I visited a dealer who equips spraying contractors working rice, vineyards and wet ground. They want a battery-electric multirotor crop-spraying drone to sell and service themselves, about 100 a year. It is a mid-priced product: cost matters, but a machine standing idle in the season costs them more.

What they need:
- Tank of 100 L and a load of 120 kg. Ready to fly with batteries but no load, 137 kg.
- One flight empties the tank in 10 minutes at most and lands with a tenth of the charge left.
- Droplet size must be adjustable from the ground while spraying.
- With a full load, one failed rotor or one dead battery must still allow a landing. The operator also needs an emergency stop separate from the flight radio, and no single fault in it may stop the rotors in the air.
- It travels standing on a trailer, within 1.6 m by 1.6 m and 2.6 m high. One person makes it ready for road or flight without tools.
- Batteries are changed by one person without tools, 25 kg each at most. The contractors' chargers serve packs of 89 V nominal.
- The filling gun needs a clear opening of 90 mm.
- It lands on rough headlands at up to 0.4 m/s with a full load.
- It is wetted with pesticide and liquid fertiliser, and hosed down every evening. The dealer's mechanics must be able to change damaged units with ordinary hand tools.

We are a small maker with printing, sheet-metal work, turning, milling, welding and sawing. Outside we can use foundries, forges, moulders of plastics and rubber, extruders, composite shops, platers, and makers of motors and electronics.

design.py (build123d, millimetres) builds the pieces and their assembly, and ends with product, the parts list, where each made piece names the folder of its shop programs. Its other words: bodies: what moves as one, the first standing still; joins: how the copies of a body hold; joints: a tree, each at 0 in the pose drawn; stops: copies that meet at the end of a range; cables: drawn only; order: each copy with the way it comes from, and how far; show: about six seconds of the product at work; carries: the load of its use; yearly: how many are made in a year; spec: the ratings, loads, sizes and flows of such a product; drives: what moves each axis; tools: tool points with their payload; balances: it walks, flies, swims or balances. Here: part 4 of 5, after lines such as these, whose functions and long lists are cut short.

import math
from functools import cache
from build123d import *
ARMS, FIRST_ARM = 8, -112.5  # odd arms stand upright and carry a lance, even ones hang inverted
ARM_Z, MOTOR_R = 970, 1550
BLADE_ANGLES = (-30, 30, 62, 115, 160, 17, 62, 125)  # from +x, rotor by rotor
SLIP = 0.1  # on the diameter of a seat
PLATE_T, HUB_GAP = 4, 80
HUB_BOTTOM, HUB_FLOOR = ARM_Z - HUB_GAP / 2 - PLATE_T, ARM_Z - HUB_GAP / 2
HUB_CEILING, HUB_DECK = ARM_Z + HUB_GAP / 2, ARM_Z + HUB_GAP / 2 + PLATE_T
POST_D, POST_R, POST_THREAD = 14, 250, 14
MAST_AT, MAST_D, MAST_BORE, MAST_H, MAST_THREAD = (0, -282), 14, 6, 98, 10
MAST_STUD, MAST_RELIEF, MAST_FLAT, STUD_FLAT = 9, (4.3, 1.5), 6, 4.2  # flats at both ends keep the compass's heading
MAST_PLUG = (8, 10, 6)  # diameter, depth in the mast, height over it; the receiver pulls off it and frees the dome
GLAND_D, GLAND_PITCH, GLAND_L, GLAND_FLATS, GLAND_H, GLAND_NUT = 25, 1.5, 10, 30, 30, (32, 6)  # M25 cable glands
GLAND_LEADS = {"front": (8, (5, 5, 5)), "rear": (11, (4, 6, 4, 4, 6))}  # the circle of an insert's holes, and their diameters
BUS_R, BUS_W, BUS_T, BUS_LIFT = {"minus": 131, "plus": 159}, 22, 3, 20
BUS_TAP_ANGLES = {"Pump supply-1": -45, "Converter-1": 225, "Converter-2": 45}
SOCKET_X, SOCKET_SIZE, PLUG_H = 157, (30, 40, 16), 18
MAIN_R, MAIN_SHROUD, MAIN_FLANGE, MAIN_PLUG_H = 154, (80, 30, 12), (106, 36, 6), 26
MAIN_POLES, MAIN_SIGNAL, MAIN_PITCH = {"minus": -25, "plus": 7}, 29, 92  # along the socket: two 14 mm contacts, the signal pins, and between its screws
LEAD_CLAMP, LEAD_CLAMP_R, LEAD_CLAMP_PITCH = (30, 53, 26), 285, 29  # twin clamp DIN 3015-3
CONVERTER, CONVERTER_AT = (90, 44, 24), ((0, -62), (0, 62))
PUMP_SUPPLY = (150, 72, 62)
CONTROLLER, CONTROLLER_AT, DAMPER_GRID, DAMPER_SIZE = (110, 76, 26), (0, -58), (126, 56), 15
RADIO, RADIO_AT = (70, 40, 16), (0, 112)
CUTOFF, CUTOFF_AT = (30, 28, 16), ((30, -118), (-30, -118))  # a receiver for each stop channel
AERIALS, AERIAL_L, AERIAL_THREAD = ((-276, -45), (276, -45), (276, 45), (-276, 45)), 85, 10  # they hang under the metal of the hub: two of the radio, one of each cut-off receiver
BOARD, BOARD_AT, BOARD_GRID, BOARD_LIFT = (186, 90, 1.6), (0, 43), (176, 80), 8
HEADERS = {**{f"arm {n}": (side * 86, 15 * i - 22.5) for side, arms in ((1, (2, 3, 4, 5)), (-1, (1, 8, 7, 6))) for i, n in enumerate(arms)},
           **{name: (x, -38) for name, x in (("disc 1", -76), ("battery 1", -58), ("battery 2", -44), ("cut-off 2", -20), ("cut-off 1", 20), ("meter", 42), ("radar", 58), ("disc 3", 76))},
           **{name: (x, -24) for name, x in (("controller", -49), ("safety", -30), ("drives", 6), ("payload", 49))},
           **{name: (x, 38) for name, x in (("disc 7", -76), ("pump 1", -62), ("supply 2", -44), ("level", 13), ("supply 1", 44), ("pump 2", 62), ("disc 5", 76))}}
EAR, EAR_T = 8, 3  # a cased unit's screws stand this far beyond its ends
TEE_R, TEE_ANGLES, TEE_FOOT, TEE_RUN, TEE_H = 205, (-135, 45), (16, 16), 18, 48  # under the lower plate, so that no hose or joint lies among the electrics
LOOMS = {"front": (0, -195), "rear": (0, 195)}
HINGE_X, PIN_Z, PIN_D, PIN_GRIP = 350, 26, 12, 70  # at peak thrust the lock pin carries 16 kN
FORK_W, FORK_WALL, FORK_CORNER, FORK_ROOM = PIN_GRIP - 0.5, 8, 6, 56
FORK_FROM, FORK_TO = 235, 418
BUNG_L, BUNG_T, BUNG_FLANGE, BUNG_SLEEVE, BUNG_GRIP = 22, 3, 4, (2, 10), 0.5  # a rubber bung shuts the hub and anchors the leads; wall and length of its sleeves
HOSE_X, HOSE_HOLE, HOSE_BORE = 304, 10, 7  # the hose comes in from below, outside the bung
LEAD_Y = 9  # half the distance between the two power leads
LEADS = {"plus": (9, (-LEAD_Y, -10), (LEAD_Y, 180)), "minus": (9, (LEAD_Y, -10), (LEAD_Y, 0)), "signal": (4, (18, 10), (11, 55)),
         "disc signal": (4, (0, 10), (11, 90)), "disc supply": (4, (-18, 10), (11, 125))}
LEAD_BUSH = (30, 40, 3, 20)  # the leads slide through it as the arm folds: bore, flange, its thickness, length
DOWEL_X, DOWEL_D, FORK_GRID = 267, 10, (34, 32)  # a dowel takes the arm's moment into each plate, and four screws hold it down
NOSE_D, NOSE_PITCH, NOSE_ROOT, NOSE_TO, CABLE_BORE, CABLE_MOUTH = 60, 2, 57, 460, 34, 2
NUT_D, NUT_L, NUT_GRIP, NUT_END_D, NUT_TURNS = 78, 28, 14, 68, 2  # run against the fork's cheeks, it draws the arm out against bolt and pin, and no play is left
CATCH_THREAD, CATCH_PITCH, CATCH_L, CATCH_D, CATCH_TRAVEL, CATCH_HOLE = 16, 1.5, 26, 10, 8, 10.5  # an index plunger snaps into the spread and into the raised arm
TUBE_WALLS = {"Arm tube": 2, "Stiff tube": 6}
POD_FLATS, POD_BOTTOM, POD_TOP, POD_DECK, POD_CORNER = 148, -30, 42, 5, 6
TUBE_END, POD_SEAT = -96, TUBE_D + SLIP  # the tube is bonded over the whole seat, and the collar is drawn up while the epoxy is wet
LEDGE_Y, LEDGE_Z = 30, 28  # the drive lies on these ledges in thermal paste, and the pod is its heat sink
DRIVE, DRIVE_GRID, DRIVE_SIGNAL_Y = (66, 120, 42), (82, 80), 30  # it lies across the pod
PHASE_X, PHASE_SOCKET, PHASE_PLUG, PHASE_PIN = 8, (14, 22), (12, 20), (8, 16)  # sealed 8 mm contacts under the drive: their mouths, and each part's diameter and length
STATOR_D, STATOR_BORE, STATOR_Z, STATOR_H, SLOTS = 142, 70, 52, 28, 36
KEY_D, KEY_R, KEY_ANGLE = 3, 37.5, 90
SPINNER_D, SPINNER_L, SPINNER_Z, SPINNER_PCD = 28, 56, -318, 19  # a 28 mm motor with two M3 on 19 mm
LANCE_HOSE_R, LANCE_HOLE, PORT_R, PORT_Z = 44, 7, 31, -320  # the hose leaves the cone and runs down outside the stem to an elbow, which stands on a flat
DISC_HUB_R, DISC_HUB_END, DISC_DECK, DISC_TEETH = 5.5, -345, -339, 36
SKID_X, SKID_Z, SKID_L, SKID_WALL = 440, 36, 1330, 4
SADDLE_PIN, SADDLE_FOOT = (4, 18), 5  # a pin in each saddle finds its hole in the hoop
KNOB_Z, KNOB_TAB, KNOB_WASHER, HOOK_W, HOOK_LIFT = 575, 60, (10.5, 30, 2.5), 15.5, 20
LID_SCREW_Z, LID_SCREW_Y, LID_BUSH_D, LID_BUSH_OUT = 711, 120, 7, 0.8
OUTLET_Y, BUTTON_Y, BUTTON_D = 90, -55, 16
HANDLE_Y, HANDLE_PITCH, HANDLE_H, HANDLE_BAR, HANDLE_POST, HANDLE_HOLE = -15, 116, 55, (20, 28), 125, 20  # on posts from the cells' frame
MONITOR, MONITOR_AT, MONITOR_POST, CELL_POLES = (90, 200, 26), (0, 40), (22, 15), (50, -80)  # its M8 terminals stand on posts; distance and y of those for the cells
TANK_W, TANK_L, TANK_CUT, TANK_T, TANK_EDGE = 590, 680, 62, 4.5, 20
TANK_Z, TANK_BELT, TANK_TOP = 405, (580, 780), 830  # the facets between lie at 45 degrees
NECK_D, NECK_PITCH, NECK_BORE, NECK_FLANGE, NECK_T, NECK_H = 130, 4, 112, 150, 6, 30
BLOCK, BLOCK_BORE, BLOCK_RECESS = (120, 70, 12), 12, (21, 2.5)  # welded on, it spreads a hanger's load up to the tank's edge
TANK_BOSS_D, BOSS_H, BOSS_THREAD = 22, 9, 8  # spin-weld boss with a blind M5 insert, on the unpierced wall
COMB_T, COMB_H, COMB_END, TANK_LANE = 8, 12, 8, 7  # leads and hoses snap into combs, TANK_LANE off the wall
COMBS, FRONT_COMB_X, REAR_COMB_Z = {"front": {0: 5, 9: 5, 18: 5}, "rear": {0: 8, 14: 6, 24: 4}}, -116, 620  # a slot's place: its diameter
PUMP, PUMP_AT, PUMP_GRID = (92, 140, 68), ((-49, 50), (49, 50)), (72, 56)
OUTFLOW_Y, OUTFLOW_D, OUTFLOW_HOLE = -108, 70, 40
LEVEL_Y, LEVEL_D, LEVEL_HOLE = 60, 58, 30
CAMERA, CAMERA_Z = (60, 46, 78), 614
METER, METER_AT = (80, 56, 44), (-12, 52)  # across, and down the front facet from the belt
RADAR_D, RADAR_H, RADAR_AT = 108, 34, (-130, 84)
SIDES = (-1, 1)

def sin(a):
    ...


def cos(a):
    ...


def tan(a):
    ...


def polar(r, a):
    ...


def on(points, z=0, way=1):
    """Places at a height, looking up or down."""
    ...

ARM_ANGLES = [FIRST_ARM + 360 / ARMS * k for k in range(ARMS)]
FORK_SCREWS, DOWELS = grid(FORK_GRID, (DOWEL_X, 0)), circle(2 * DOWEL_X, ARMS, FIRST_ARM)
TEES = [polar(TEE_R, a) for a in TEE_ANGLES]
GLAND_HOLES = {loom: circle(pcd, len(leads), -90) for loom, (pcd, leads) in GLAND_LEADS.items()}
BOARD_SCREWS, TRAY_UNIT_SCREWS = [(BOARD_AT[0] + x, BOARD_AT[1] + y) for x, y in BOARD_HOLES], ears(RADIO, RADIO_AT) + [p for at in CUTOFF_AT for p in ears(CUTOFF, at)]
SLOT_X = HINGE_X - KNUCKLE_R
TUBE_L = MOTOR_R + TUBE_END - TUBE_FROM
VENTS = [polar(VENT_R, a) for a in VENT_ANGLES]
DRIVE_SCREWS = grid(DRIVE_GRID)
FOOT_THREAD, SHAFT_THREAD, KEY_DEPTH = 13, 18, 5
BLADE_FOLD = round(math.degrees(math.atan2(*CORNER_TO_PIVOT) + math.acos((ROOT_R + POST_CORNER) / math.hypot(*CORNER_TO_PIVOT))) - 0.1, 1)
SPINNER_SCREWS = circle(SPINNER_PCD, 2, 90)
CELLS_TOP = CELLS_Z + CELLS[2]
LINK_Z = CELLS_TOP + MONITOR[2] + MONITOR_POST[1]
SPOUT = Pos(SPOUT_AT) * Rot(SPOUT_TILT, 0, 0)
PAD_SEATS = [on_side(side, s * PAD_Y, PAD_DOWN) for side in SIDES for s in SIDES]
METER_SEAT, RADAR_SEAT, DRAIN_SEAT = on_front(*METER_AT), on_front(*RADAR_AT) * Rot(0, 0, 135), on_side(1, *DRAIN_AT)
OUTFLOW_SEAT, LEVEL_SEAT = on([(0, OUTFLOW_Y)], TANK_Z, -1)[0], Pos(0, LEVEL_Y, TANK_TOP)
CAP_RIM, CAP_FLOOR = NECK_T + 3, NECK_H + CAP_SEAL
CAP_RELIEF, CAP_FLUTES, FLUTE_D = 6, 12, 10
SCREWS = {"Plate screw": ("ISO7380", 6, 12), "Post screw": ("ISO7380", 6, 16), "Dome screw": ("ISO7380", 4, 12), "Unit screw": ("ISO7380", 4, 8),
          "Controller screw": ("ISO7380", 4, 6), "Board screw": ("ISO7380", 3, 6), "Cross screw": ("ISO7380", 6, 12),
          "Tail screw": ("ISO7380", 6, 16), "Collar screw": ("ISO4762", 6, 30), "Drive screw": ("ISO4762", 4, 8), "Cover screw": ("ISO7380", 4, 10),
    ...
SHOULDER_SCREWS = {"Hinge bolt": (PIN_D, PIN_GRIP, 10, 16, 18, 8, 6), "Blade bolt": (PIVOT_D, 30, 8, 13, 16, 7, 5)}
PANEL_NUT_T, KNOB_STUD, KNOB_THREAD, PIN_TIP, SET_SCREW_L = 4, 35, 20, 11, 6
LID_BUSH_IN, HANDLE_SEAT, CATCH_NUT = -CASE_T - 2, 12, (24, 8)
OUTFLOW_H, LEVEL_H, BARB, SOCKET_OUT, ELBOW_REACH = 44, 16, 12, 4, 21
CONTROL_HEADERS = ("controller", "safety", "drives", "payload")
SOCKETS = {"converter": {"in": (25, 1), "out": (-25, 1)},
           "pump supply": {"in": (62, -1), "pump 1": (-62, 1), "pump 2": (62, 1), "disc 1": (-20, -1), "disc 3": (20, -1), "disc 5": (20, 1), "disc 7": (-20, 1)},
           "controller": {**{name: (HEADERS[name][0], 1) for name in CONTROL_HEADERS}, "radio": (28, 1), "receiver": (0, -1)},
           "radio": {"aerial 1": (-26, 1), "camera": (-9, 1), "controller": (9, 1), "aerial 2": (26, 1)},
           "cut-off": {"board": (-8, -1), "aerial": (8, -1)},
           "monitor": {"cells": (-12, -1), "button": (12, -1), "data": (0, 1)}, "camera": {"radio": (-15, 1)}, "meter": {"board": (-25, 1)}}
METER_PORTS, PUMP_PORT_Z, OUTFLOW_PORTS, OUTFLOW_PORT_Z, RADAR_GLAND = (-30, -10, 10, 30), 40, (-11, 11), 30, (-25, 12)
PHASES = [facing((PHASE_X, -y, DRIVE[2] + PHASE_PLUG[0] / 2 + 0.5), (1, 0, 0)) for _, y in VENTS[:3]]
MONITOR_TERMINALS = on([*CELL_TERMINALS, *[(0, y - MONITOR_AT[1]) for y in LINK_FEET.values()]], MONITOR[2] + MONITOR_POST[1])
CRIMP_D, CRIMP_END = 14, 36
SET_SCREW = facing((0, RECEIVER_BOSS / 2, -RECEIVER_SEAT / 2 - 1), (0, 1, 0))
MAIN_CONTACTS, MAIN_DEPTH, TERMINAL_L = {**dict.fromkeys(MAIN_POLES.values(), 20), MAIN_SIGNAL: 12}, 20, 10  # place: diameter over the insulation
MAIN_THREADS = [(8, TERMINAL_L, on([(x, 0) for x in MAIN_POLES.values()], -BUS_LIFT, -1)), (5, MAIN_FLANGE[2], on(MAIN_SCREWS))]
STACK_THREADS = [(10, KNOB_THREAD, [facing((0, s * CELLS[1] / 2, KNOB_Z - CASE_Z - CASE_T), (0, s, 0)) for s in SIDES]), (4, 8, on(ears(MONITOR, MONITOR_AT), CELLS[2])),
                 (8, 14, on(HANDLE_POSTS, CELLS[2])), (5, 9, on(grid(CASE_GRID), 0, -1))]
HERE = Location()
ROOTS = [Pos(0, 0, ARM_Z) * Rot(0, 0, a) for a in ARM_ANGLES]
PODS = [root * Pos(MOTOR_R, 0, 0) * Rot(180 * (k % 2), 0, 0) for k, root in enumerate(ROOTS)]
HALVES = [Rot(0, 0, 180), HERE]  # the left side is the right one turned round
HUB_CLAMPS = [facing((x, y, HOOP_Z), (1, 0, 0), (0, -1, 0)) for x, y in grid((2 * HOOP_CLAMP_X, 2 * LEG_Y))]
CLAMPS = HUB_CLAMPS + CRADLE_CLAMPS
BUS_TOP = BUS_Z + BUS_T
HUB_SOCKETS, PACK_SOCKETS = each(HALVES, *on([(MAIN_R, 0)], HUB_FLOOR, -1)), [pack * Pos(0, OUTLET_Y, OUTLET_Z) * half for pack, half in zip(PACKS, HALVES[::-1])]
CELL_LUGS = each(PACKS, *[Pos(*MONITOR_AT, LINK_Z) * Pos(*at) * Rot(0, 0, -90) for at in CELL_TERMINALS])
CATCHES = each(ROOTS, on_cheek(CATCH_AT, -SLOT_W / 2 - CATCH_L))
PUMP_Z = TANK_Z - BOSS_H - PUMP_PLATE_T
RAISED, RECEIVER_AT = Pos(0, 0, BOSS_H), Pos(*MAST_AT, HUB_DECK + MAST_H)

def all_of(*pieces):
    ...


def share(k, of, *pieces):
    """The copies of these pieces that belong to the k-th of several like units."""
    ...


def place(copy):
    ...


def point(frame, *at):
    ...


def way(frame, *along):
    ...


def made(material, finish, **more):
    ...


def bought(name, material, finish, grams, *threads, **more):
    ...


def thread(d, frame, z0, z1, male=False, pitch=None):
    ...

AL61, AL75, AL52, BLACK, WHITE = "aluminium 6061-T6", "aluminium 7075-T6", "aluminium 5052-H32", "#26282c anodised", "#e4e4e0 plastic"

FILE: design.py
MADE = {
    "Lower plate": made(AL75, BLACK), "Upper plate": made(AL75, BLACK), "Tray": made(AL61, BLACK), "Post": made(AL61, "aluminium"), "Root fork": made(AL61, BLACK),
    "Dome gasket": made("foam", "black rubber"), "Dome": made("ASA", "#b9bab8 plastic"),
    "Mast": made(AL61, BLACK, threads=[thread(MAST_THREAD, HERE, -MAST_STUD, 0, True, 1)]),
    "Plus ring": made("copper", "red paint"), "Minus ring": made("copper", "black paint"), "Hub board": made("FR4", "green"),
    "Arm sleeve": made(AL75, BLACK, threads=[thread(NOSE_D, Rot(0, 90, 0), FORK_TO, NOSE_TO, True, NOSE_PITCH)]),
    "Arm nut": made(AL61, BLACK, threads=[thread(NOSE_D, HERE, 0, NUT_L, False, NOSE_PITCH)]), "Fork bung": made("rubber EPDM", "black rubber"),
    "Pod": made(AL61, BLACK), "Pod light": made("acrylic", "white plastic"), "Pod collar": made(AL61, BLACK), "Pod cover": made(AL52, BLACK),
    "Stator carrier": made(AL61, BLACK), "Bearing spacer": made(AL61, "aluminium"), "Rotor shaft": made("alloy steel 42CrMo4", "nickel"), "Rotor bell": made(AL61, BLACK),
    "Lower clamp": made(AL75, BLACK), "Upper clamp": made(AL75, BLACK),
    "Lance cone": made("PA6-GF30", "black plastic"), "Lance stem": made(AL61, BLACK), "Nozzle housing": made("PA6-GF30", "black plastic"),
    "Nozzle body": made(AL61, "aluminium"), "Atomiser disc": made("acetal (POM)", "black plastic"),
    "Leg hoop": made(AL61, BLACK), "Skid tee": made(AL61, "aluminium"), "Skid cap": made("rubber EPDM", "#a9aaa8 rubber"),
    "Brace": made(AL61, BLACK), "Brace foot": made(AL61, BLACK), "Brace sleeve": made(AL61, BLACK), "Clamp saddle": made(AL61, BLACK), "Clamp cap": made(AL61, BLACK),
    "Cradle end": made(AL61, BLACK), "Outer rail": made(AL52, BLACK), "Inner rail": made(AL52, BLACK),
    "Battery case": made("HDPE", WHITE), "Case bush": made(AL61, "aluminium"), "Battery lid": made("ASA", WHITE), "Cell pad": made("foam", "dark grey"),
    "Tank": made("HDPE", WHITE), "Tank neck": made("HDPE", WHITE, threads=[thread(NECK_D, HERE, NECK_T + 6, NECK_H, True, NECK_PITCH)]),
    "Tank cap": made("HDPE", "black plastic", threads=[thread(NECK_D, HERE, CAP_RIM, CAP_FLOOR - CAP_RELIEF, False, NECK_PITCH)]),
    "Cap seal": made("rubber EPDM", "black rubber"), "Tank pad": made("rubber EPDM", "black rubber"), "Tank hanger": made(AL61, BLACK), "Pump plate": made(AL52, BLACK),
    "Tank block": made("HDPE", WHITE), "Front comb": made("HDPE", WHITE), "Rear comb": made("HDPE", WHITE),
    "Hub wall": made("rubber EPDM", "black rubber"), "Vent hood": made("HDPE", WHITE), "Cell collar": made("foam", "dark grey"), "Pack link": made("copper", "orange paint"),
}
MOTOR = "frameless outer-rotor brushless motor 142 x 28, 36 slots, 42 poles, 42 KV, to 130 V, 20 N m, 35 N m peak"
SPINNER = "sealed brushless motor with built-in speed governor, enable and PWM inputs, 28 x 56, 48 V 160 W, 0.1 N m, 0.18 peak, 15000 rpm, shaft 6 stepped to 5 with flat and M4 end"
ARM_PLUG = "keyed 2-pole connector 150 V 150 A, socket with M6 lugs"
MAIN_PLUG = "latching battery connector 150 V 500 A, 1000 A for 10 s, two 14 mm contacts and four signal pins, IP67, socket with flange gasket and M8 terminals"
DRIVE_NAME = "potted sensorless motor drive 130 V 150 A, 200 A peak, IP67, isolated throttle, enable and telemetry, navigation light, with sealed power and phase plugs"
CATCH = f"index plunger M{CATCH_THREAD}x{CATCH_PITCH}, pin {CATCH_D}, travel {CATCH_TRAVEL}, no rest position"
CAMERA_NAME = "flight camera with lamp, 12 V 4 W, IP67"
CARBON = ("carbon laminate", "#26282c plastic")
BOUGHT = {
    **{name: {"bought": f"{standard} M{d}x{length}", "finish": "stainless steel"} for name, (standard, d, length) in SCREWS.items()},
    **{name: bought(f"ISO 7379 shoulder bolt {shoulder} x {length} with M{d} end, class 12.9, zinc flake", "alloy steel 12.9", "zinc steel", grams, thread(d, HERE, -length, -length - stud, True))
       for (name, (shoulder, length, d, stud, *_)), grams in zip(SHOULDER_SCREWS.items(), (85, 32))},
    "Hinge nut": {"bought": "ISO7040 M10"}, "Blade nut": {"bought": "ISO7040 M8"}, "Stay nut": {"bought": "ISO7040 M6"}, "Disc nut": {"bought": "ISO10511 M4"},
    "Hinge washer": {"bought": "ISO7089 M10"}, "Sealing washer": {"bought": "NYLON M3"}, "Set screw": {"bought": f"ISO4026 M4x{SET_SCREW_L}"},
    "Fork dowel": {"bought": f"ISO2338 {DOWEL_D}x{PLATE_T + FORK_WALL}", "finish": "stainless steel"}, "Dome spacer": bought("plain spacer 4.3 x 8 x 4, aluminium", "aluminium", "aluminium", 0.4),
    "Tank spacer": bought("plain spacer 8.4 x 12 x 22, stainless", "stainless steel 304", "stainless steel", 10),
    "Stator pin": {"bought": f"ISO2338 {KEY_D}x{2 * KEY_DEPTH}"}, "Saddle pin": {"bought": "ISO2338 {}x{}".format(*SADDLE_PIN), "finish": "stainless steel"},
    "Spindle seal": bought("double-lip shaft seal 6 x 12 x 4, FKM, grease-packed, to 12 m/s", "rubber FKM", "black rubber", 0.7),
    "Slinger": bought("stainless shim ring DIN 988 5 x 10 x 1", "stainless steel 316", "stainless steel", 0.5), "Disc washer": {"bought": "ISO7089 M4", "finish": "stainless steel"},
    "Arm tube": bought(f"roll-wrapped 0/90 carbon tube 50 x 46, four plies in five lengthwise, E 110 GPa, G 4.5 GPa, ground to h8, cut to {TUBE_L} and cross-drilled", *CARBON, 508),
    "Stiff tube": bought(f"roll-wrapped 0/45 carbon tube 50 x 38, fibre of 294 GPa, four plies in five at 45 degrees, E at least 38 GPa, G 32 GPa, ground to h8, cut to {TUBE_L} and cross-drilled", *CARBON, 1398),
    "Skid": bought(f"roll-wrapped 0/90 carbon tube 40 x 32, four plies in five lengthwise, E 110 GPa, ground to 0.1, cut to {SKID_L}, chamfered and cross-drilled", *CARBON, 932),
    "Catch body": bought(CATCH, "zinc steel", "zinc steel", 38, thread(CATCH_THREAD, HERE, -1, -CATCH_L, True, CATCH_PITCH)),
    "Catch pin": bought(CATCH, "steel pin, blackened, with a pa6 knob", "black", 38), "Catch nut": {"bought": f"ISO4035 M{CATCH_THREAD}x{CATCH_PITCH}"},
    "Bearing outer ring": {"bought": "BEARING 6004"}, "Bearing inner ring": {"bought": "BEARING 6004"},
    "Stator": bought(MOTOR, "copper", "copper", 1250), "Magnet ring": bought(MOTOR, "steel", "stainless steel", 600),
    "Upper blade": bought("folding carbon propeller blade 49 x 17, anticlockwise", "carbon laminate", "#3c424c plastic", 230),
    "Lower blade": bought("folding carbon propeller blade 49 x 17, clockwise", "carbon laminate", "#3c424c plastic", 230),
    "Blade washer": bought("glass-filled PTFE thrust washer 10.2 x 36 x 1", "PTFE", "white plastic", 2),
    "Blade spring": bought("pair of disc springs DIN 2093 B, 20 x 10.2 x 0.8, 2.7 high when free, stainless", "stainless spring steel 301", "stainless steel", 3),
    "Nut washer": bought("hardened washer ISO 7089 M8, 300 HV, zinc flake", "hardened steel", "zinc steel", 2),
    "Shaft washer": bought("heavy hardened washer DIN 6340 M8, 8.4 x 23 x 4, 350 HV, zinc flake", "hardened steel", "zinc steel", 11),
    "Tank washer": bought("large washer ISO 7093 M8 x 24", "stainless steel 304", "stainless steel", 6),
    "Hinge bush": bought("flanged composite dry bush 12 x 14 x 12", "bronze", "bronze", 5),
    "Lock pin": bought("button-head ball lock pin 12 x 70, hardened stainless, 62 kN double shear, with lanyard", "stainless steel 420", "#26282c plastic", 96),
    "Drive": bought(DRIVE_NAME, "aluminium", "dark grey paint", 500), "Drive plug": bought(DRIVE_NAME, "PA6 and brass", "yellow plastic", 30),
    "Phase plug": bought(DRIVE_NAME, "PA6 and brass", "black plastic", 8),
    "Atomiser motor": bought(SPINNER, "aluminium", "aluminium", 130, *[thread(3, at, 0, -6) for at in on(SPINNER_SCREWS, SPINNER_Z, -1)]),
    "Atomiser spindle": bought(SPINNER, "stainless steel 316", "stainless steel", 10, thread(4, HERE, DISC_HUB_END + 0.5, DISC_HUB_END - 8, True)),
    "Hose fitting": bought("push-in elbow M6, 6 mm tube, swivelling, 10 bar, stainless", "stainless steel 316", "stainless steel", 16, thread(6, HERE, 0, -5, True)),
    "Hose tee": bought("push-in tee with mounting foot, 8 to 2 x 6 mm tube, with 0.3 bar check valves, 10 bar", "PP", "black plastic", 22),
    "Receiver": bought("RTK satellite receiver with compass, 5 V 1 W, plug-in mast socket with brass M4 insert", "ASA", "#5a3038 plastic", 90, thread(4, SET_SCREW, 0, SLIP - SET_SCREW_L)),
    "Mast plug": bought("keyed 6-pin round plug insert, 8 mm, on its lead", "PA6", "black plastic", 2),
    "Mast grommet": bought("push-in rubber grommet 18 x 13.5, panel to 2.5 mm", "rubber", "black rubber", 1),
    **{f"{loom.capitalize()} gland": bought(f"cable gland M25 x 1.5 with a {len(leads)}-hole insert, nylon, IP68", "PA6", "black plastic", 22, thread(GLAND_D, HERE, 0, -GLAND_L, True, GLAND_PITCH))
       for loom, (_, leads) in GLAND_LEADS.items()},
    "Gland nut": bought("gland locknut M25 x 1.5, nylon", "PA6", "black plastic", 3, thread(GLAND_D, HERE, 0, GLAND_NUT[1], False, GLAND_PITCH)),
    "Membrane vent": bought("screw-in membrane vent M8, oil-repellent, IP67", "PA6", "black plastic", 2, thread(8, HERE, 0, -7, True)),
    "Lead bush": bought("flanged nylon cable bush 34 x 30 x 20, with rounded mouths", "PA6", "black plastic", 6), "Blanking pin": bought("nylon blanking pin 4 mm", "PA6", "red plastic", 0.3),
    "Hose grommet": bought("push-in rubber sleeve grommet 10 x 7, 12 mm panel", "rubber", "black rubber", 1),
    "Breather": bought("push-in two-way tank vent valve for a 10 mm hole, opens at 5 mbar either way", "rubber FKM", "black rubber", 2),
    "Bus standoff": bought("insulating standoff M6 x 20 + 6, polyamide with brass threads, 500 V", "PA6", "white plastic", 8, thread(6, HERE, 0, -6, True), thread(6, HERE, BUS_LIFT, BUS_LIFT - 12)),
    "Handle post": bought(f"male-female hexagon standoff M8 x {HANDLE_POST} + 12, aluminium", "aluminium", "aluminium", 49, thread(8, HERE, 0, -12, True), thread(8, HERE, HANDLE_POST, HANDLE_POST - 16)),
    "Handle": bought("bow handle 116 x 55, oval aluminium bar 28 x 20, counterbored for M8, 1500 N", "aluminium", "grey paint", 200),
    "Post grommet": bought("push-in rubber grommet 20 x 14.5, panel to 2 mm", "rubber", "black rubber", 1.5),
    "Board standoff": bought("male-female hexagon standoff M3 x 8 + 6, brass", "brass", "brass", 1.8, thread(3, HERE, 0, -6, True), thread(3, HERE, BOARD_LIFT, BOARD_LIFT - 6)),
    "Damper": bought("rubber buffer mount 15 x 15 M4, stud 10 mm and tapped hole", "steel and rubber", "black", 7.6, thread(4, HERE, 0, -10, True), thread(4, HERE, DAMPER_SIZE, DAMPER_SIZE - 4)),
    "Arm socket": bought(ARM_PLUG, "PA6 and brass", "yellow plastic", 34), "Arm plug": bought(ARM_PLUG, "PA6 and brass", "yellow plastic", 30),
    "Arm fuse": bought("bolt-down fuse BS 88-4 160 A, 150 V DC, 42 mm centres", "ceramic and copper", "white plastic", 28),
    "Main socket": bought(MAIN_PLUG, "PA6 and brass", "black plastic", 150, *[thread(d, at, 0, -deep) for d, deep, seats in MAIN_THREADS for at in seats]),
    "Main plug": bought(MAIN_PLUG, "PA6 and brass", "black plastic", 160), "Lead clamp": bought("twin clamp DIN 3015-3, 2 x 14 mm, with cover plate", "PP", "black plastic", 45),
    **{name: bought(f"panel nut M{d} x 1", "brass", "nickel", grams, thread(d, HERE, 0, PANEL_NUT_T, False, 1))
       for name, d, grams in (("Button nut", BUTTON_D, 7), ("Mast nut", MAST_THREAD, 5), ("Aerial nut", AERIAL_THREAD, 5))},
    "Power button": bought("push button 16 mm, momentary, with a four-step charge gauge in its ring, IP67", "stainless steel 304", "stainless steel", 14, thread(BUTTON_D, HERE, 0, -14, True, 1)),
    "Button seal": bought("flat sealing washer 16 x 19 x 2.5, EPDM", "rubber EPDM", "black rubber", 0.3),
    "Aerial": bought("stub aerial 868 MHz and 2.4 GHz, M10 x 1 panel mount, with coaxial lead, IP67", "TPE", "black plastic", 14, thread(AERIAL_THREAD, HERE, 0, -10, True, 1)),
    "Cut-off receiver": bought("868 MHz flight cut-off receiver, 12 V 0.6 W, NC contact that latches open, link signal, paired with one of the two circuits of a hand-held sender, "
                               "each with its own cell and key", "ABS", "black plastic", 30),
    "Converter": bought("DC converter 60-130 V to 12 V 5 A, with fused input lead", "aluminium", "aluminium", 140),
    "Pump supply": bought("DC converter 60-130 V to 48 V 20 A, with fused input lead and six outputs fused at 5 A", "aluminium", "aluminium", 950),
    "Flight controller": bought("flight controller with inertial unit and barometer, 12 V 8 W, 14 PWM outputs, 8 telemetry and 6 digital channels, 2 CAN, current-limited ports",
                                "aluminium", "grey paint", 260),
    "Radio": bought("2.4 GHz control and video radio with two aerial sockets and a current-limited camera port, 12 V 5 W", "ABS", "black plastic", 70),
    "Cell stack": bought("sealed lithium polymer module 24S 89 V 36 Ah, 20 C, with cell taps and thermistors, in a frame of tapped aluminium cooling plates", "lithium cells", "blue plastic", 19000,
                         *[thread(d, at, 0, -deep) for d, deep, seats in STACK_THREADS for at in seats]),
    "Lid bush": bought("flanged knurled press-in bush M4", "stainless steel 316", "stainless steel", 2, thread(4, HERE, LID_BUSH_OUT, LID_BUSH_IN)),
    "Monitor": bought("potted battery protection and monitor module 24S 500 A, 1000 A for 10 s, with fuse, soft-start switch, balancer, thermistor inputs, CAN and M8 terminals",
                      "aluminium", "dark grey paint", 600, *[thread(8, at, 0, -TERMINAL_L) for at in MONITOR_TERMINALS]),
    "Cell lug": bought("crimp lug 50 mm2 for M8, tinned", "copper", "tin", 22),
    "Battery knob": bought("star knob DIN 6336, 50 across, with stainless stud M10 x 35", "PA6-GF30", "black plastic", 62, thread(10, HERE, 0, -KNOB_STUD, True)),
    "Knob washer": bought("large washer ISO 7093 M10 x 30", "stainless steel 304", "stainless steel", 12),
    "Tank boss": bought("spin-weld tank boss with blind stainless insert M5", "HDPE", WHITE, 5, thread(5, HERE, BOSS_H, BOSS_H - BOSS_THREAD)),
    "Block insert": bought("flanged knurled press-in bush M8", "stainless steel 316", "stainless steel", 9, thread(8, HERE, BLOCK_RECESS[1] - 2, BLOCK[2])),
    "Camera": bought(CAMERA_NAME, "ASA", WHITE, 110), "Camera front": bought(CAMERA_NAME, "PC", "black plastic", 15),
    "Radar": bought("terrain and obstacle radar 24 GHz, 12 V 4 W, CAN, IP67", "ASA", "black plastic", 240),
    "Flow meter": bought("two-channel flow meter, 2 x 10 L/min, 8 mm tube ports, 5 V, pulse outputs", "PP", "black plastic", 160),
    "Pump": bought("brushless diaphragm pump with drive, 48 V 150 W, 8 L/min, 5 bar, 8 mm tube ports, IP67", "PA6", "black plastic", 685),
    "Outflow": bought("weld-in tank outlet with suction filter, screw-off cup and two 8 mm tube ports", "HDPE", "black plastic", 90),
    "Drain": bought("weld-in drain boss with plug", "HDPE", WHITE, 25), "Strainer": bought("filler strainer basket 112, 30 mesh", "PP", "grey plastic", 45),
    "Level sensor": bought("float level sensor on a 400 mm rod, 5 V, analogue output, with flange and seal", "PP", "black plastic", 110),
}

# Every screw without a locknut is set with medium threadlocker, which no join names
TUBES = [f"{name}-{i + 1}" for i in range(ARMS // 2) for name in TUBE_WALLS]
bodies, joints, stops, joins, drives = {"frame": []}, [], [], [], []

for k, (root, pod) in enumerate(zip(ROOTS, PODS)):
    n, lance = k + 1, k // 2
    arm, rotor = f"arm {n}", f"rotor {n}"
    blades = share(lance, 4, "Lower blade" if k % 2 else "Upper blade")
    stow = math.copysign(90, sin(BLADE_ANGLES[k] - ARM_ANGLES[k]) * (-1) ** k)  # both blades swing toward the hub before the arm folds
    bodies[arm] = share(k, ARMS, "Arm sleeve", "Hinge bush", "Lead bush", "Cross screw", "Pod", "Pod light", "Tail screw", "Pod collar", "Collar screw", "Drive", "Drive screw",
                        "Drive plug", "Phase plug", "Cover screw", "Stator carrier", "Foot screw", "Stator", "Stator pin", "Bearing outer ring") + [TUBES[k]]
    bodies.update({f"pin {n}": [f"Lock pin-{n}"], f"catch {n}": [f"Catch pin-{n}"], f"nut {n}": [f"Arm nut-{n}"]})
    bodies[rotor] = share(k, ARMS, "Rotor shaft", "Bearing inner ring", "Bearing spacer", "Shaft washer", "Shaft screw", "Rotor bell", "Magnet ring", "Lower clamp", "Upper clamp",
                          "Propeller screw", "Blade washer", "Blade spring", "Blade bolt", "Nut washer", "Blade nut")
    # to fold: slacken the nut, pull the pin, and lift the arm with the catch drawn; at the top the catch snaps into the hole that the pin has left
    joints += [{"name": f"lock {n}", "type": "slide", "on": "frame", "moves": f"pin {n}", "at": point(root, HINGE_X, 0, -PIN_Z), "axis": way(root, 0, 1, 0),
                "range": [0, PIN_GRIP + 15], "comes_out": True},
               {"name": f"catch {n}", "type": "slide", "on": "frame", "moves": f"catch {n}", "at": point(CATCHES[k], 0, 0, 0), "axis": way(root, 0, -1, 0), "range": [0, CATCH_TRAVEL]},
               {"name": f"fold {n}", "type": "hinge", "on": "frame", "moves": arm, "at": point(root, HINGE_X, 0, PIN_Z), "axis": way(root, 0, -1, 0), "range": [0, 90],
                "after": {f"nut {n}": 360 * NUT_TURNS, f"lock {n}": PIN_GRIP + 15, f"catch {n}": CATCH_TRAVEL, f"blade {n}a": stow, f"blade {n}b": -stow},
                "holds_by": [f"Lock pin-{n}", f"Arm sleeve-{n}"]},
               {"name": f"nut {n}", "type": "screw", "on": arm, "moves": f"nut {n}", "at": point(root, FORK_TO, 0, 0), "axis": way(root, 1, 0, 0), "pitch": NOSE_PITCH,
                "range": [0, 360 * (NOSE_TO - FORK_TO) / NOSE_PITCH], "comes_out": True},
               {"name": rotor, "type": "hinge", "on": arm, "moves": rotor, "at": point(pod, 0, 0, STATOR_Z + STATOR_H / 2), "axis": way(pod, 0, 0, 1)}]
    stops += [{"joint": f"fold {n}", "at": at, "between": [f"Arm sleeve-{n}", f"Root fork-{n}"]} for at in (0, 90)]
    stops.append({"joint": f"nut {n}", "at": 0, "between": [f"Arm nut-{n}", f"Root fork-{n}"]})
    drives.append({"joint": rotor, "by": [f"Stator-{n}", f"Magnet ring-{n}"], "rated": 20, "peak": 35, "speed": 3000 * 6})  # loaded hover: 2330 rpm, 18.5 N m; 3000 rpm: 32 N m, 565 N
    for copy, letter, washer in zip(blades, "ab", share(k, ARMS, "Blade washer")):
        name = f"blade {n}{letter}"
        bodies[name] = [copy]
        joints.append({"name": name, "type": "hinge", "on": rotor, "moves": name, "at": point(place(copy), 0, 0, 0), "axis": way(pod, 0, 0, 1),
                       "range": [-BLADE_FOLD, BLADE_FOLD], "holds_by": [washer, copy]})
    joins += [[TUBES[k], f"Arm sleeve-{n}", "glue"], [TUBES[k], f"Pod-{n}", "glue"], [f"Pod collar-{n}", f"Pod-{n}", "clamp"], [f"Stator-{n}", f"Stator carrier-{n}", "glue"],
              [f"Stator pin-{n}", f"Stator carrier-{n}", "press"], [f"Magnet ring-{n}", f"Rotor bell-{n}", "glue"],
              *[[copy, f"Root fork-{n}", "press"] for copy in all_of("Fork dowel")[k::ARMS]],
              *[[copy, f"Arm sleeve-{n}", "press"] for copy in share(k, ARMS, "Hinge bush", "Lead bush")],
              *[[copy, f"Stator carrier-{n}", "press"] for copy in share(k, ARMS, "Bearing outer ring")],
              *[[copy, f"Pod-{n}", "glue"] for copy in share(k, ARMS, "Pod light")], [f"Fork bung-{n}", f"Root fork-{n}", "press"], [f"Hub wall-{n}", "Lower plate-1", "glue"]]
    if k % 2:
        bodies[arm] += share(lance, 4, "Pod cover")
        joins += [[copy, f"Fork bung-{n}", "press"] for copy in share(lance, 4, "Blanking pin")]
        continue
    m, disc = lance + 1, f"disc {n}"
    bodies[arm] += share(lance, 4, "Lance cone", "Lance stem", "Nozzle housing", "Nozzle body", "Housing screw", "Hose fitting", "Spindle seal", "Atomiser motor",
                         "Sealing washer", "Atomiser screw")
    bodies[disc] = share(lance, 4, "Atomiser spindle", "Slinger", "Atomiser disc", "Disc washer", "Disc nut")
    joints.append({"name": disc, "type": "hinge", "on": arm, "moves": disc, "at": point(pod, 0, 0, SPINNER_Z), "axis": [0, 0, 1]})
    drives.append({"joint": disc, "by": [f"Atomiser motor-{m}", f"Atomiser spindle-{m}"], "rated": 0.1, "peak": 0.18, "speed": 15000 * 6})  # 3 L/min at 7000 rpm: 0.092 N m, and 0.003 in the seal
    joins += [[f"Lance stem-{m}", f"Lance cone-{m}", "glue"], [f"Lance stem-{m}", f"Nozzle housing-{m}", "glue"], [f"Spindle seal-{m}", f"Nozzle body-{m}", "press"]]

bodies["filler cap"] = all_of("Tank cap", "Cap seal", "Breather")
joints.append({"name": "filler cap", "type": "screw", "on": "frame", "moves": "filler cap", "at": point(SPOUT, 0, 0, NECK_H), "axis": way(SPOUT, 0, 0, 1),
               "pitch": NECK_PITCH, "range": [0, 6 * 360], "comes_out": True})
joins += [["Mast plug-1", "Mast-1", "glue"], *[[*pair, "press"] for pair in zip(all_of("Saddle pin"), all_of("Clamp saddle"))],
          *[[tee, f"Leg hoop-{1 + i % 2}", "glue"] for i, tee in enumerate(all_of("Skid tee"))],
          *[[cap, f"Leg hoop-{1 + (place(cap).position.Y > 0)}", "clamp"] for cap in all_of("Clamp cap")],
          *[[foot, f"Brace-{1 + i % 2}", "glue"] for i, foot in enumerate(all_of("Brace foot"))],
          *[[cap, f"Skid-{1 + i // 2}", "press"] for i, cap in enumerate(all_of("Skid cap"))],
          *[[*pair, "press"] for pair in zip(all_of("Block insert"), all_of("Tank block"))],
          *[[fitting, "Tank-1", "weld"] for fitting in all_of("Tank neck", "Tank block", "Front comb", "Rear comb", "Tank boss", "Outflow", "Drain")],  # hot-plate and spin welds
          ["Strainer-1", "Tank neck-1", "rests"], ["Cap seal-1", "Tank cap-1", "press"]]
for k in range(2):
    joins += [*[[copy, f"Battery case-{k + 1}", "press"] for copy in share(k, 2, "Lid bush")], [f"Vent hood-{k + 1}", f"Battery case-{k + 1}", "weld"],
              *[[copy, f"Cell stack-{k + 1}", "glue"] for copy in share(k, 2, "Cell pad", "Cell collar")]]  # self-adhesive; they slide in the case


# ---------------------------------------------------------------- order of assembly
def put(copies_, from_, travel):
    return [{"put": list(copies_), "from": from_, "travel": travel}]


def fit(copies_, travel=100, sign=1):
    """Each copy comes along its own z axis; those that come the same way share a step."""
    ways = {}
    for copy in copies_:
        ways.setdefault(tuple(way(place(copy), 0, 0, sign)), []).append(copy)
    return [step for from_, names in ways.items() for step in put(names, list(from_), travel)]


def group(name, first, *steps):
    return [{"group": name, "steps": [{"put": [first]}, *sum(steps, [])]}]


ABOVE, BELOW = [0, 0, 1], [0, 0, -1]


def hoop_steps(i):
    feet, tees = all_of("Brace foot")[i::2], all_of("Skid tee")[i::2]
    return group(f"hoop {i + 1}", f"Leg hoop-{i + 1}",
                 group(f"brace {i + 1}", f"Brace-{i + 1}", fit(feet, 60, -1)), put([f"@brace {i + 1}"], BELOW, 260), fit(all_of("Brace sleeve")[i::2]),
                 fit(all_of("Brace screw")[i::2]), fit(tees, 120, -1), fit(all_of("Tee screw")[2 * i::4]))


def saddle_steps(n, from_):
    return group(f"saddle {n}", f"Clamp saddle-{n}", fit([f"Saddle pin-{n}"], 40)) + put([f"@saddle {n}"], from_, 60)


def cradle_steps(i):
    ends, out = share(i, 2, "Cradle end"), [SIDES[i], 0, 0]
    steps = group(f"cradle {i + 1}", ends[0], put(share(i, 2, "Inner rail"), [0, 1, 0], 50), put(ends[1:], [0, 1, 0], 50), fit(share(i, 2, "Rail screw"), 30))
    for k in range(4 + 4 * i, 8 + 4 * i):
        steps += saddle_steps(k + 1, way(CLAMPS[k], 0, -1, 0)) + put([f"Clamp cap-{k + 1}"], way(CLAMPS[k], 0, 1, 0), 60)
    steps += fit(share(i + 1, 3, "Clamp screw"), 30) + put([f"@cradle {i + 1}"], out, 400) + fit(share(i + 2, 4, "Saddle screw"), 30)
    screws = [{"put": share(2 * i + j, 4, "Hanger screw"), "path": [[0, -end * 50, 0], [-SIDES[i] * 200, 0, 0], [0, end * 700, 0]]} for j, end in enumerate(SIDES)]
    return steps + put(share(i, 2, "Tank hanger"), BELOW, 150) + screws + fit(share(i, 2, "Stay nut"), 30)


def lance_steps(i):
    def of(*pieces):
        return share(i, 4, *pieces)

    return group(f"lance {i + 1}", of("Lance cone")[0], fit(of("Lance stem"), 40, -1), fit(of("Nozzle housing"), 40, -1),
                 group(f"atomiser {i + 1}", of("Nozzle body")[0], fit(of("Spindle seal"), 40), fit(of("Atomiser motor", "Atomiser spindle"), 80), fit(of("Sealing washer"), 30),
                       fit(of("Atomiser screw"), 30), fit(of("Hose fitting"), 50), fit(of("Slinger"), 40, -1), fit(of("Atomiser disc"), 40, -1),
                       fit(of("Disc washer"), 30), fit(of("Disc nut"), 30)),
                 put([f"@atomiser {i + 1}"], BELOW, 70), fit(of("Housing screw"), 30)) + put([f"@lance {i + 1}"], BELOW, 60)


def arm_steps(k):
    def of(*pieces):
        return share(k, ARMS, *pieces)

    n, top, inward = k + 1, way(PODS[k], 0, 0, 1), way(ROOTS[k], -1, 0, 0)
    bearings = list(zip(of("Bearing outer ring"), of("Bearing inner ring")))
    motor = group(f"motor {n}", f"Stator carrier-{n}", fit(of("Stator pin"), 50), fit(of("Stator"), 60), fit(bearings[0], 40, -1), fit(of("Bearing spacer"), 40),
                  fit(bearings[1], 40), fit(of("Rotor shaft"), 80), fit(of("Shaft washer"), 20), fit(of("Shaft screw"), 30),
                  group(f"bell {n}", f"Rotor bell-{n}", fit(of("Magnet ring"), 30, -1)), put([f"@bell {n}"], top, 80))
    lights = [step for copy in of("Pod light") for step in put([copy], way(place(copy), 1, 0, 0), 40)]
    arm = group(f"arm {n}", f"Pod-{n}", lights, motor, put([f"@motor {n}"], top, 60), fit(of("Foot screw")), fit(of("Drive")), fit(of("Drive screw")),
                fit(of("Drive plug", "Phase plug"), 18), put(of("Pod collar"), inward, 70), put([TUBES[k]], inward, 100), fit(of("Tail screw")), fit(of("Collar screw"), 60),
                group(f"sleeve {n}", f"Arm sleeve-{n}", fit(of("Arm nut"), 50), fit(of("Hinge bush", "Lead bush"), 30)), put([f"@sleeve {n}"], inward, 120), fit(of("Cross screw")),
                fit(share(k // 2, 4, "Pod cover"), 30, -1) if k % 2 else lance_steps(k // 2), fit(of("Cover screw"), 30))
    pins = fit(share(k // 2, 4, "Blanking pin"), 40) if k % 2 else []
    bung = group(f"bung {n}", f"Fork bung-{n}", pins) + [{"put": [f"@bung {n}"], "path": [[30 * c for c in inward], [0, 0, 150]]}]
    return (arm + put([f"@arm {n}"], way(ROOTS[k], 1, 0, 0), 120) + fit(of("Hinge bolt"), 110) + fit(of("Hinge washer"), 30) + fit(of("Hinge nut"), 30)
            + fit(of("Lock pin"), 100) + bung)


def catch_steps(k):
    n = k + 1
    return group(f"catch {n}", f"Catch nut-{n}", fit(share(k, ARMS, "Catch body", "Catch pin"), 40)) + put([f"@catch {n}"], way(CATCHES[k], 0, 0, 1), 30)


def propeller_steps(k):
    n, washers = k + 1, share(k, ARMS, "Blade washer")
    return (group(f"propeller {n}", f"Lower clamp-{n}", fit(washers[:2], 30), fit(share(k // 2, 4, "Lower blade" if k % 2 else "Upper blade"), 40), fit(washers[2:], 30),
                  fit([f"Upper clamp-{n}"], 30), *[fit(share(k, ARMS, piece), 50) for piece in ("Blade spring", "Blade bolt", "Nut washer", "Blade nut")])
            + put([f"@propeller {n}"], way(PODS[k], 0, 0, 1), 60) + fit(share(k, ARMS, "Propeller screw"), 70))


def block_steps(i):
    return group(f"block {i + 1}", f"Tank block-{i + 1}", fit([f"Block insert-{i + 1}"], 30, -1)) + put([f"@block {i + 1}"], way(PAD_SEATS[i], 0, 0, 1), 30)


def battery_steps(i):
    def of(*pieces):
        return share(i, 2, *pieces)

    n, (heads, feet, lugs) = i + 1, (share(i + 2 * j, 6, "Link screw") for j in range(3))
    socket = group(f"socket {n}", f"Main socket-{n + 2}", put(of("Pack link"), BELOW, 30), fit(heads, 30))
    cells = group(f"cells {n}", f"Cell stack-{n}", fit(of("Cell pad", "Cell collar"), 20), fit(of("Monitor"), 30), fit(of("Monitor screw"), 40), fit(of("Handle post", "Cell lug"), 30),
                  socket, put([f"@socket {n}"], ABOVE, 40), fit(feet + lugs, 30))
    lid = group(f"lid {n}", f"Battery lid-{n}", fit(of("Button seal", "Post grommet"), 40), fit(of("Power button"), 40), fit(of("Button nut"), 40))
    battery = group(f"battery {n}", f"Battery case-{n}", fit(of("Vent hood"), 20), cells, put([f"@cells {n}"], ABOVE, 360), fit(of("Case screw"), 30),
                    fit(of("Lid bush"), 15, -1), put(of("Outer rail"), [SIDES[i], 0, 0], 30), fit(of("Guard screw"), 30),
                    lid, put([f"@lid {n}"], ABOVE, 80), fit(of("Lid screw") + share(i + 2, 4, "Socket screw"), 30),
                    fit(of("Handle"), 30), fit(of("Handle screw"), 70), fit(of("Case bush"), 30), fit(of("Knob washer"), 30), fit(of("Battery knob"), 40))
    return battery + [{"put": [f"@battery {n}"], "path": [[0, 0, HOOK_LIFT], [SIDES[i] * 250, 0, 0]]}] + fit([f"Main plug-{n + 2}"], 30)


order = [{"put": ["Lower plate-1"]}] + sum([
    fit(all_of("Root fork", "Post")), fit(share(0, 2, "Fork dowel", "Plate screw", "Post screw"), 30),
    fit(all_of("Aerial", "Front gland", "Rear gland", "Membrane vent"), 60), fit(all_of("Aerial nut", "Gland nut")),
    *[put([copy], way(place(copy), 1, 0, 0), 40) for copy in all_of("Hub wall")], fit(all_of("Bus standoff", "Converter", "Pump supply", "Hose tee", "Hose grommet")),
    fit(all_of("Unit screw")[:-len(TRAY_UNIT_SCREWS)]), fit(share(0, 2, "Main socket"), 100, -1), fit(share(0, 2, "Socket screw"), 30),
    fit(all_of("Minus ring", "Plus ring"), 120), fit(all_of("Arm socket")), fit(all_of("Arm fuse")), fit(all_of("Bus screw", "Terminal screw", "Tap screw")),
    fit(all_of("Arm plug")), fit(share(0, 2, "Main plug") + all_of("Lead clamp"), 30), fit(all_of("Lead clamp screw"), 40),
    group("gear", "Skid-1", hoop_steps(0), put(["@hoop 1"], [0, -1, 0], 500), hoop_steps(1), put(["@hoop 2"], [0, 1, 0], 500), put(["Skid-2"], [0, 1, 0], 1000),
          fit(all_of("Tee screw")[1::2]), fit(all_of("Skid cap"), 80)),
    *[saddle_steps(k + 1, BELOW) for k in range(len(HUB_CLAMPS))], fit(share(0, 2, "Saddle screw")),
    put(["@gear"], BELOW, 100), put(share(0, 3, "Clamp cap"), BELOW, 60), fit(share(0, 3, "Clamp screw"), 40),
    group("ring", "Upper plate-1", fit(["Mast-1"], 30), fit(["Mast nut-1"], 30), fit(["Mast plug-1"], 30)), put(["@ring"], ABOVE, 40), fit(["Tray-1"], 40),
    fit(share(1, 2, "Fork dowel", "Plate screw", "Post screw"), 30), fit(all_of("Damper", "Board standoff", "Radio", "Cut-off receiver"), 40),
    fit(all_of("Flight controller", "Hub board"), 40), fit(all_of("Controller screw", "Board screw") + all_of("Unit screw")[-len(TRAY_UNIT_SCREWS):], 50),
    cradle_steps(0), cradle_steps(1),
    group("tank", "Tank-1", fit(all_of("Tank neck", "Outflow", "Drain")), fit(all_of("Tank boss", "Front comb", "Rear comb"), 40), *map(block_steps, range(4)),
          fit(all_of("Level sensor"), 450),
          fit(all_of("Strainer"), 140), group("pumps", "Pump plate-1", fit(all_of("Pump"), 30), fit(all_of("Pump screw"))), put(["@pumps"], BELOW, 80),
          fit(all_of("Camera", "Camera front"), 40), fit(all_of("Flow meter", "Radar"), 40), fit(all_of("Device screw")),
          group("cap", "Tank cap-1", fit(["Cap seal-1"], 40, -1), fit(["Breather-1"], 30)), put(["@cap"], way(SPOUT, 0, 0, 1), 50)),
    fit(all_of("Tank pad"), 60, -1), [{"put": ["@tank"], "path": [[0, 0, 12], [0, -1100, 0]]}],
    fit(all_of("Tank spacer"), 40), fit(all_of("Tank washer"), 30), fit(all_of("Tank screw"), 50),
    *map(arm_steps, range(ARMS)), *map(catch_steps, range(ARMS)),
    fit(["Dome gasket-1"], 120), fit(all_of("Dome spacer"), 30), fit(["Dome-1"], 220), fit(["Mast grommet-1"], 110),
    fit(all_of("Dome screw"), 30), fit(["Receiver-1"], 30), fit(["Set screw-1"], 30), *[propeller_steps(k) for k in range(ARMS)],
    battery_steps(0), battery_steps(1)], [])

# ---------------------------------------------------------------- cables and hoses
BEND, LOOP = 3.3, (152, 212)  # BEND: radius in diameters; LOOP: where the power leads arch from their plug, so that it can be pulled
# Folding draws 52 mm of each lead and 58 of the hose out of the arm. They are laid up loosely in the tube, with 75 or more to spare, and a shock cord
# that is tied round them and held by a drive screw pulls them back with 20 N, so that they stay taut in the fork, clear of the closing sleeve.
TIE_X, LAY, LAY_R, LAY_TURNS, HOSE_LANE = 480, (520, 1410), (18, 15.5), (4, 5.5), (11, 270)  # upright and inverted arm; the odd half turn brings the lanes round to an inverted pod
HOSE_Z = TANK_TOP + 20  # the hoses hang slack under the hoops
HEADER_Z, CROWN_Z, RIM_Z = HUB_DECK + BOARD_LIFT + BOARD[2] + 7, 1060, 1036
RED, DARK, PALE = "red plastic", "black rubber", "#e4e4e0 plastic"
POLES_Y = ((RED, -1), (DARK, 1))


def lay(d, finish, *legs):
    """A cable through the corners of its legs (body, frame, corners), rounded at each corner."""
    corners = [(body, (frame * Pos(*p)).position) for body, frame, points in legs for p in points]
    ways = [(b - a).normalized() for (_, a), (_, b) in zip(corners, corners[1:])]
    through = [(*corners[0], ways[0])]
    for (body, p), u, v in zip(corners[1:], ways, ways[1:]):
        half, r = u.get_angle(v) / 2, BEND * d
        middle = [(body, p + (v - u).normalized() * r * (1 / cos(half) - 1), (u + v).normalized())] if half > 25 else []
        through += [(body, p - u * r * tan(half), u), *middle, (body, p + v * r * tan(half), v)] if half > 0.5 else [(body, p, v)]
    through.append((*corners[-1], ways[-1]))
    kept = [b for a, b in zip([None, *through], through) if a is None or (a[1] - b[1]).length > 1]
    return [{"d": d, "finish": finish, "through": [[body, [round(c, 2) for c in p], [round(c, 4) for c in u]] for body, p, u in kept]}]


def fixed(*corners, frame=HERE):
    return "frame", frame, corners


def outlet(copy, size, socket, *lengths, aside=0):
    """A socket's mouth, and corners straight in front of it."""
    x, side = socket
    return [point(place(copy), x + aside, side * (size[1] / 2 + SOCKET_OUT + length), size[2] / 2) for length in (0, *lengths)]


def header(name, z=CROWN_Z):
    x, y = HEADERS[name]
    return [(BOARD_AT[0] + x, BOARD_AT[1] + y, level) for level in (z, HEADER_Z)]


def riser(loom, x, y, z):
    """From a height up along a loom, and on under the crown."""
    at = LOOMS[loom][1]
    return [(x, at + y, z), (x, at + y, RIM_Z), (4 * x, at * 0.6, CROWN_Z + 2)]


def along_arm(k, lane):
    """From the sleeve's mouth to the tube's end."""
    (r, angle), steps = lane, round(4 * LAY_TURNS[k % 2])
    laid_up = [(LAY[0] + (LAY[1] - LAY[0]) * i / steps, *polar(LAY_R[k % 2] if 0 < i < steps else r, angle + 90 * i)) for i in range(steps + 1)]
    return f"arm {k + 1}", ROOTS[k], [(SLOT_X - 2 * LEAD_BUSH[2], *polar(r, angle)), *laid_up, (MOTOR_R + TUBE_END, *laid_up[-1][1:])]


def arm_cables(k):
    n, root, pod = k + 1, ROOTS[k], PODS[k]
    arm, back, z = f"arm {n}", -DRIVE[0] / 2, LEDGE_Z - DRIVE[2] / 2
    plug, top, high = BUS_TOP + SOCKET_SIZE[2] + PLUG_H - ARM_Z, RIM_Z - ARM_Z, CROWN_Z + 2 * (k % 4)

    def lead(name, finish, hub, end):
        """From the hub through bung, fork and tube into the pod."""
        d, at, lane = LEADS[name]
        return lay(d, finish, *hub, fixed((LOOP[1], *at), (FORK_FROM + BUNG_L + 10, *at), frame=root), along_arm(k, lane), (arm, pod, end))

    def from_board(name, socket):
        y = LEADS[name][1][0]
        return fixed(*header(socket, high)[::-1]), fixed((LOOP[0] - 35, y, high - ARM_Z), (LOOP[1], y, top), frame=root)

    def down_the_lance(y, side):
        return [(back - 13, y, z), (back - 10, y, POD_BOTTOM - 6), (side * 5, -6, -80), (side * 5, -6, SPINNER_Z + SPINNER_L)]

    laid = []
    for pole, (finish, side) in zip(("plus", "minus"), POLES_Y):
        y = side * LEAD_Y
        laid += lead(pole, finish, [fixed((LOOP[0], y, plug), (LOOP[0], y, top), (LOOP[1], y, top), frame=root)], [(back - PLUG_H - 8, y, z), (back - PLUG_H, y, z)])
    laid += lead("signal", DARK, from_board("signal", arm), [(back - 28, DRIVE_SIGNAL_Y, z), (back - SOCKET_OUT, DRIVE_SIGNAL_Y, z)])
    for (x, y), socket in zip(VENTS, PHASES):
        mouth = point(on([(0, 0)], LEDGE_Z, -1)[0] * socket, 0, 0, PHASE_PLUG[1])
        laid += lay(6, DARK, (arm, pod, [mouth, (x, y, mouth[2]), (x, y, STATOR_Z - 5)]))
    x, y = DRIVE_SCREWS[1]
    laid += lay(4, PALE, (arm, root, [(TIE_X, 0, 0)]), (arm, pod, [(TUBE_END - 10, 0, 0), (x - 25, y - 16, LEDGE_Z - 8), (x - 5, y - 3, LEDGE_Z - EAR_T - 2)]))  # the shock cord
    head, screw = (HINGE_X, FORK_W / 2 + 12), FORK_SCREWS[-1]  # the lock pin's lanyard ends under a plate screw
    laid += lay(1.5, DARK, (f"pin {n}", root, [(*head, -PIN_Z - 14)]), fixed((*head, -95), (screw[0] + 35, 35, -95), (*screw, HUB_BOTTOM - ARM_Z - 3), frame=root))
    if k % 2:
        return laid
    mouth, front = outlet("Pump supply-1", PUMP_SUPPLY, SOCKETS["pump supply"][f"disc {n}"], 20)
    supply = fixed(mouth, front, (*front[:2], ARM_Z + 25)), fixed((BUS_R["minus"], -30, 25), (LOOP[1] - 20, -26, 20), frame=root)
    laid += lead("disc supply", DARK, supply, down_the_lance(-34, 1)) + lead("disc signal", DARK, from_board("disc signal", f"disc {n}"), down_the_lance(-28, -1))
    # a tee feeds the arm next to it, and round the hub the one beyond
    tee, side, low, lane = place(f"Hose tee-{1 + (k in (2, 4))}"), (-1 if k % 4 == 0 else 1), HOSE_Z - ARM_Z, -HOSE_LANE[0]
    start = fixed(*[(0, side * y, TEE_RUN) for y in (8, 42)], (-5, side * 72, HUB_BOTTOM - HOSE_Z), frame=tee)
    return laid + lay(6, PALE, start, fixed((HOSE_X, 0, low), (HOSE_X, 0, lane), frame=root), along_arm(k, HOSE_LANE),
                      (arm, pod, [(2 * back, 0, lane), (back - 9, 0, POD_BOTTOM - 6), (LANCE_HOSE_R, 0, POD_BOTTOM - 6), (LANCE_HOSE_R, 0, PORT_Z + 5)]))


def battery_cables(i):
    hub, pack, socket, clamp = place(f"Main plug-{i + 1}"), place(f"Main plug-{i + 3}"), PACK_SOCKETS[i], HALVES[i] * Pos(LEAD_CLAMP_R, 0, HUB_BOTTOM - LEAD_CLAMP[2] / 2)
    end, monitor, name = MAIN_SHROUD[0] / 2, CELLS_TOP + MONITOR[2], f"Monitor-{i + 1}"
    laid = []
    for (finish, side), cell_lug in zip(POLES_Y, CELL_LUGS[2 * i:]):
        y, wide, axis = side * LEAD_Y, side * LEAD_CLAMP_PITCH / 2, CRIMP_D / 2 + 0.5
        laid += lay(14, DARK, fixed((end, -y, 11), (end + 12, -y, 11), frame=hub), fixed((-28, wide, 0), (52, wide, 0), frame=clamp),
                    fixed((end + 70, -y, 11), (end, -y, 11), frame=pack))
        laid += lay(14, finish, fixed((110, 0, CELLS_TOP - LINK_Z), (110, 0, axis), (CRIMP_END, 0, axis), frame=cell_lug))
    laid += lay(5, DARK, fixed((end, 0, 22), (end + 15, 0, 22), frame=hub), fixed((-30, 0, -24), (40, 0, -24), frame=clamp),
                fixed((end + 70, 0, -4), (end + 20, 0, 22), (end, 0, 22), frame=pack))
    laid += lay(4, DARK, fixed((MAIN_SIGNAL, 0, -12), (MAIN_SIGNAL, 0, HUB_FLOOR - RIM_Z), (-40, 0, HUB_FLOOR - CROWN_Z + 4), frame=HUB_SOCKETS[i]), fixed(*header(f"battery {i + 1}", CROWN_Z - 4)))
    mouth, front = outlet(name, MONITOR, SOCKETS["monitor"]["data"], 16)
    laid += lay(4, DARK, fixed(mouth, front, (*front[:2], monitor + 50)), fixed((MAIN_SIGNAL, 0, -55), (MAIN_SIGNAL, 0, -12), frame=socket))
    mouth, front = outlet(name, MONITOR, SOCKETS["monitor"]["button"], 100)  # with a loop, for the lid to be laid aside
    laid += lay(3, DARK, fixed(mouth, front, (*front[:2], monitor + 50)), fixed((0, 0, -50), (0, 0, -24), frame=place(f"Power button-{i + 1}")))
    mouth, front = outlet(name, MONITOR, SOCKETS["monitor"]["cells"], 30)  # a flat lead of cell taps and thermistors
    return laid + lay(3, PALE, fixed(mouth, front, (*front[:2], CELLS_TOP)))


def supply_cables(copy, size, socket):
    """From the tap screws of the two bus rings to a converter."""
    laid, angle = [], BUS_TAP_ANGLES[copy]
    for (finish, side), pole, z in zip(POLES_Y, ("plus", "minus"), (ARM_Z + 10, ARM_Z + 2)):
        mouth, front = outlet(copy, size, socket, 15, aside=2.2 * side)
        screw, rise = polar(BUS_R[pole], angle), [(*front[:2], z + 4)] * (mouth[2] < BUS_TOP)
        laid += lay(4, finish, fixed(mouth, front, *rise, *[(*polar(BUS_R["minus"] - 12, angle), z)] * (pole == "plus"), (*screw, z + 2), (*screw, BUS_TOP + 2)))
    return laid


def over_tank(x, end, gap=TANK_LANE):
    """Up the front or the rear face and onto the top."""
    y, knee = TANK_L / 2 + gap, gap * tan(22.5)
    return [(x, end * y, TANK_BELT[1] + knee), (x, end * (y - TANK_TOP + TANK_BELT[1] - gap + knee), TANK_TOP + gap)]


def hub_cables():
    up, supply, control = ARM_Z + 10, SOCKETS["pump supply"], SOCKETS["controller"]
    laid = supply_cables("Pump supply-1", PUMP_SUPPLY, supply["in"])
    for i, (side, loom) in enumerate(zip(SIDES, LOOMS)):
        laid += supply_cables(f"Converter-{i + 1}", CONVERTER, SOCKETS["converter"]["in"])
        mouth, front = outlet(f"Converter-{i + 1}", CONVERTER, SOCKETS["converter"]["out"], 15)
        laid += lay(4, DARK, fixed(mouth, front, (*front[:2], up), *riser(loom, -12 * side, -4 * side, up), *header(f"supply {i + 1}")))
    for name in CONTROL_HEADERS:
        laid += lay(4, DARK, fixed(*outlet("Flight controller-1", CONTROLLER, control[name], 8), *header(name, CROWN_Z - 8)))
    for n in (1, 2):  # each channel has its own receiver and lead
        mouth, front = outlet(f"Cut-off receiver-{n}", CUTOFF, SOCKETS["cut-off"]["board"], 15)
        laid += lay(4, DARK, fixed(mouth, front, (*front[:2], CROWN_Z - 4), *header(f"cut-off {n}", CROWN_Z + 4)))
    for i, (x, y) in enumerate(AERIALS):
        unit = ("Radio-1", RADIO, SOCKETS["radio"][f"aerial {i + 1}"]) if i < 2 else (f"Cut-off receiver-{i - 1}", CUTOFF, SOCKETS["cut-off"]["aerial"])
        mouth, front = outlet(*unit, 12)
        inward = [(0.7 * x, 0.5 * y, up), (0.7 * x, 0.5 * y, RIM_Z), (0.35 * x, 0.25 * y + mouth[1] / 4, CROWN_Z)]
        laid += lay(3, DARK, fixed((x, y, HUB_BOTTOM + 10), (x, y, up), *inward, (*front[:2], CROWN_Z), front, mouth))
    mouth, front = outlet("Flight controller-1", CONTROLLER, control["radio"], 10)
    socket, behind = outlet("Radio-1", RADIO, SOCKETS["radio"]["controller"], 15)
    laid += lay(4, DARK, fixed(mouth, front, (front[0], BOARD_AT[1], CROWN_Z - 10), (*behind[:2], CROWN_Z - 10), behind, socket))
    return laid + lay(4, DARK, fixed((*MAST_AT, HUB_DECK + MAST_H - MAST_PLUG[1]), (*MAST_AT, up), (POST_D, -POST_R, up), *riser("front", 2, 10, up)[:2],
                                     *outlet("Flight controller-1", CONTROLLER, control["receiver"], 25)[::-1]))


def tank_cables():
    top, lane = TANK_TOP + TANK_LANE, -TANK_L / 2 - TANK_LANE
    camera = outlet("Camera-1", (*CAMERA[:2], CAMERA[2] - 8), SOCKETS["camera"]["radio"], 18)
    socket, behind = outlet("Radio-1", RADIO, SOCKETS["radio"]["camera"], 18)
    to_radio = [(socket[0], BOARD_AT[1], CROWN_Z + 6), (*behind[:2], CROWN_Z - 4), behind, socket]
    meter = outlet("Flow meter-1", METER, SOCKETS["meter"]["board"], 18)
    radar = [point(place("Radar-1"), *polar(RADAR_D / 2 + out, RADAR_GLAND[0]), RADAR_GLAND[1]) for out in (6, 16)]
    laid = []
    runs = ((camera, CAMERA_Z + 62, to_radio), (meter, TANK_BELT[0] + 12, header("meter")), (radar, TANK_BELT[0] + 8, header("radar")))
    for (slot, d), (start, z, end), at in zip(COMBS["front"].items(), runs, GLAND_HOLES["front"]):
        laid += lay(d, PALE, fixed(*start, (FRONT_COMB_X - slot, lane, z), *over_tank(FRONT_COMB_X - slot, -1), *riser("front", *at, top + 2 * slot), *end))
    level, (power_x, power_y), (signal_x, signal_y) = GLAND_HOLES["rear"][:3]
    laid += lay(4, DARK, fixed((0, LEVEL_Y, TANK_TOP + LEVEL_H), (0, LEVEL_Y, top + 30), *riser("rear", *level, top + 30), *header("level")))
    port_z, (_, power, signal) = PUMP_Z - PUMP_PORT_Z, COMBS["rear"]
    for i, ((x, y), side) in enumerate(zip(PUMP_AT, SIDES)):
        def up_the_back(x, start):
            return [(x, y + PUMP[1] / 2 + start, port_z), (x, y + PUMP[1] / 2 + 30, port_z), (x, -lane, TANK_BELT[0] - 4), *over_tank(x, 1)]

        def from_meter(port, z, x):
            mouth = point(METER_SEAT * RAISED, port, -METER[1] / 2 - BARB, METER[2] / 2)
            return [mouth, (mouth[0], mouth[1] + 30, mouth[2] - 30), (x, mouth[1] + mouth[2] - z, z)]

        outflow = point(OUTFLOW_SEAT, OUTFLOW_PORTS[i], OUTFLOW_D / 2 - 2 + BARB, OUTFLOW_PORT_Z)
        laid += lay(8, PALE, fixed(*from_meter(METER_PORTS[i + 1], outflow[2], outflow[0]), outflow))
        laid += lay(8, PALE, fixed(*from_meter(METER_PORTS[3 * i], port_z, x), (x, y - PUMP[1] / 2 - BARB, port_z)))
        laid += lay(8, PALE, fixed(*up_the_back(x, BARB), (*TEES[i], top), (*TEES[i], HUB_BOTTOM - TEE_H + 16)))
        mouth, front = outlet("Pump supply-1", PUMP_SUPPLY, SOCKETS["pump supply"][f"pump {i + 1}"], 22)
        laid += lay(6, DARK, fixed(*up_the_back(x - side * power, 0), *[(side * power_x, LOOMS["rear"][1] + power_y, z) for z in (top, ARM_Z)], (side * 12, 130, ARM_Z + 16),
                                   (front[0], front[1] + 36, ARM_Z + 16), front, mouth))
        laid += lay(4, DARK, fixed(*up_the_back(x - side * signal, 0), *riser("rear", side * signal_x, signal_y, top + 14), *header(f"pump {i + 1}")))
    return laid
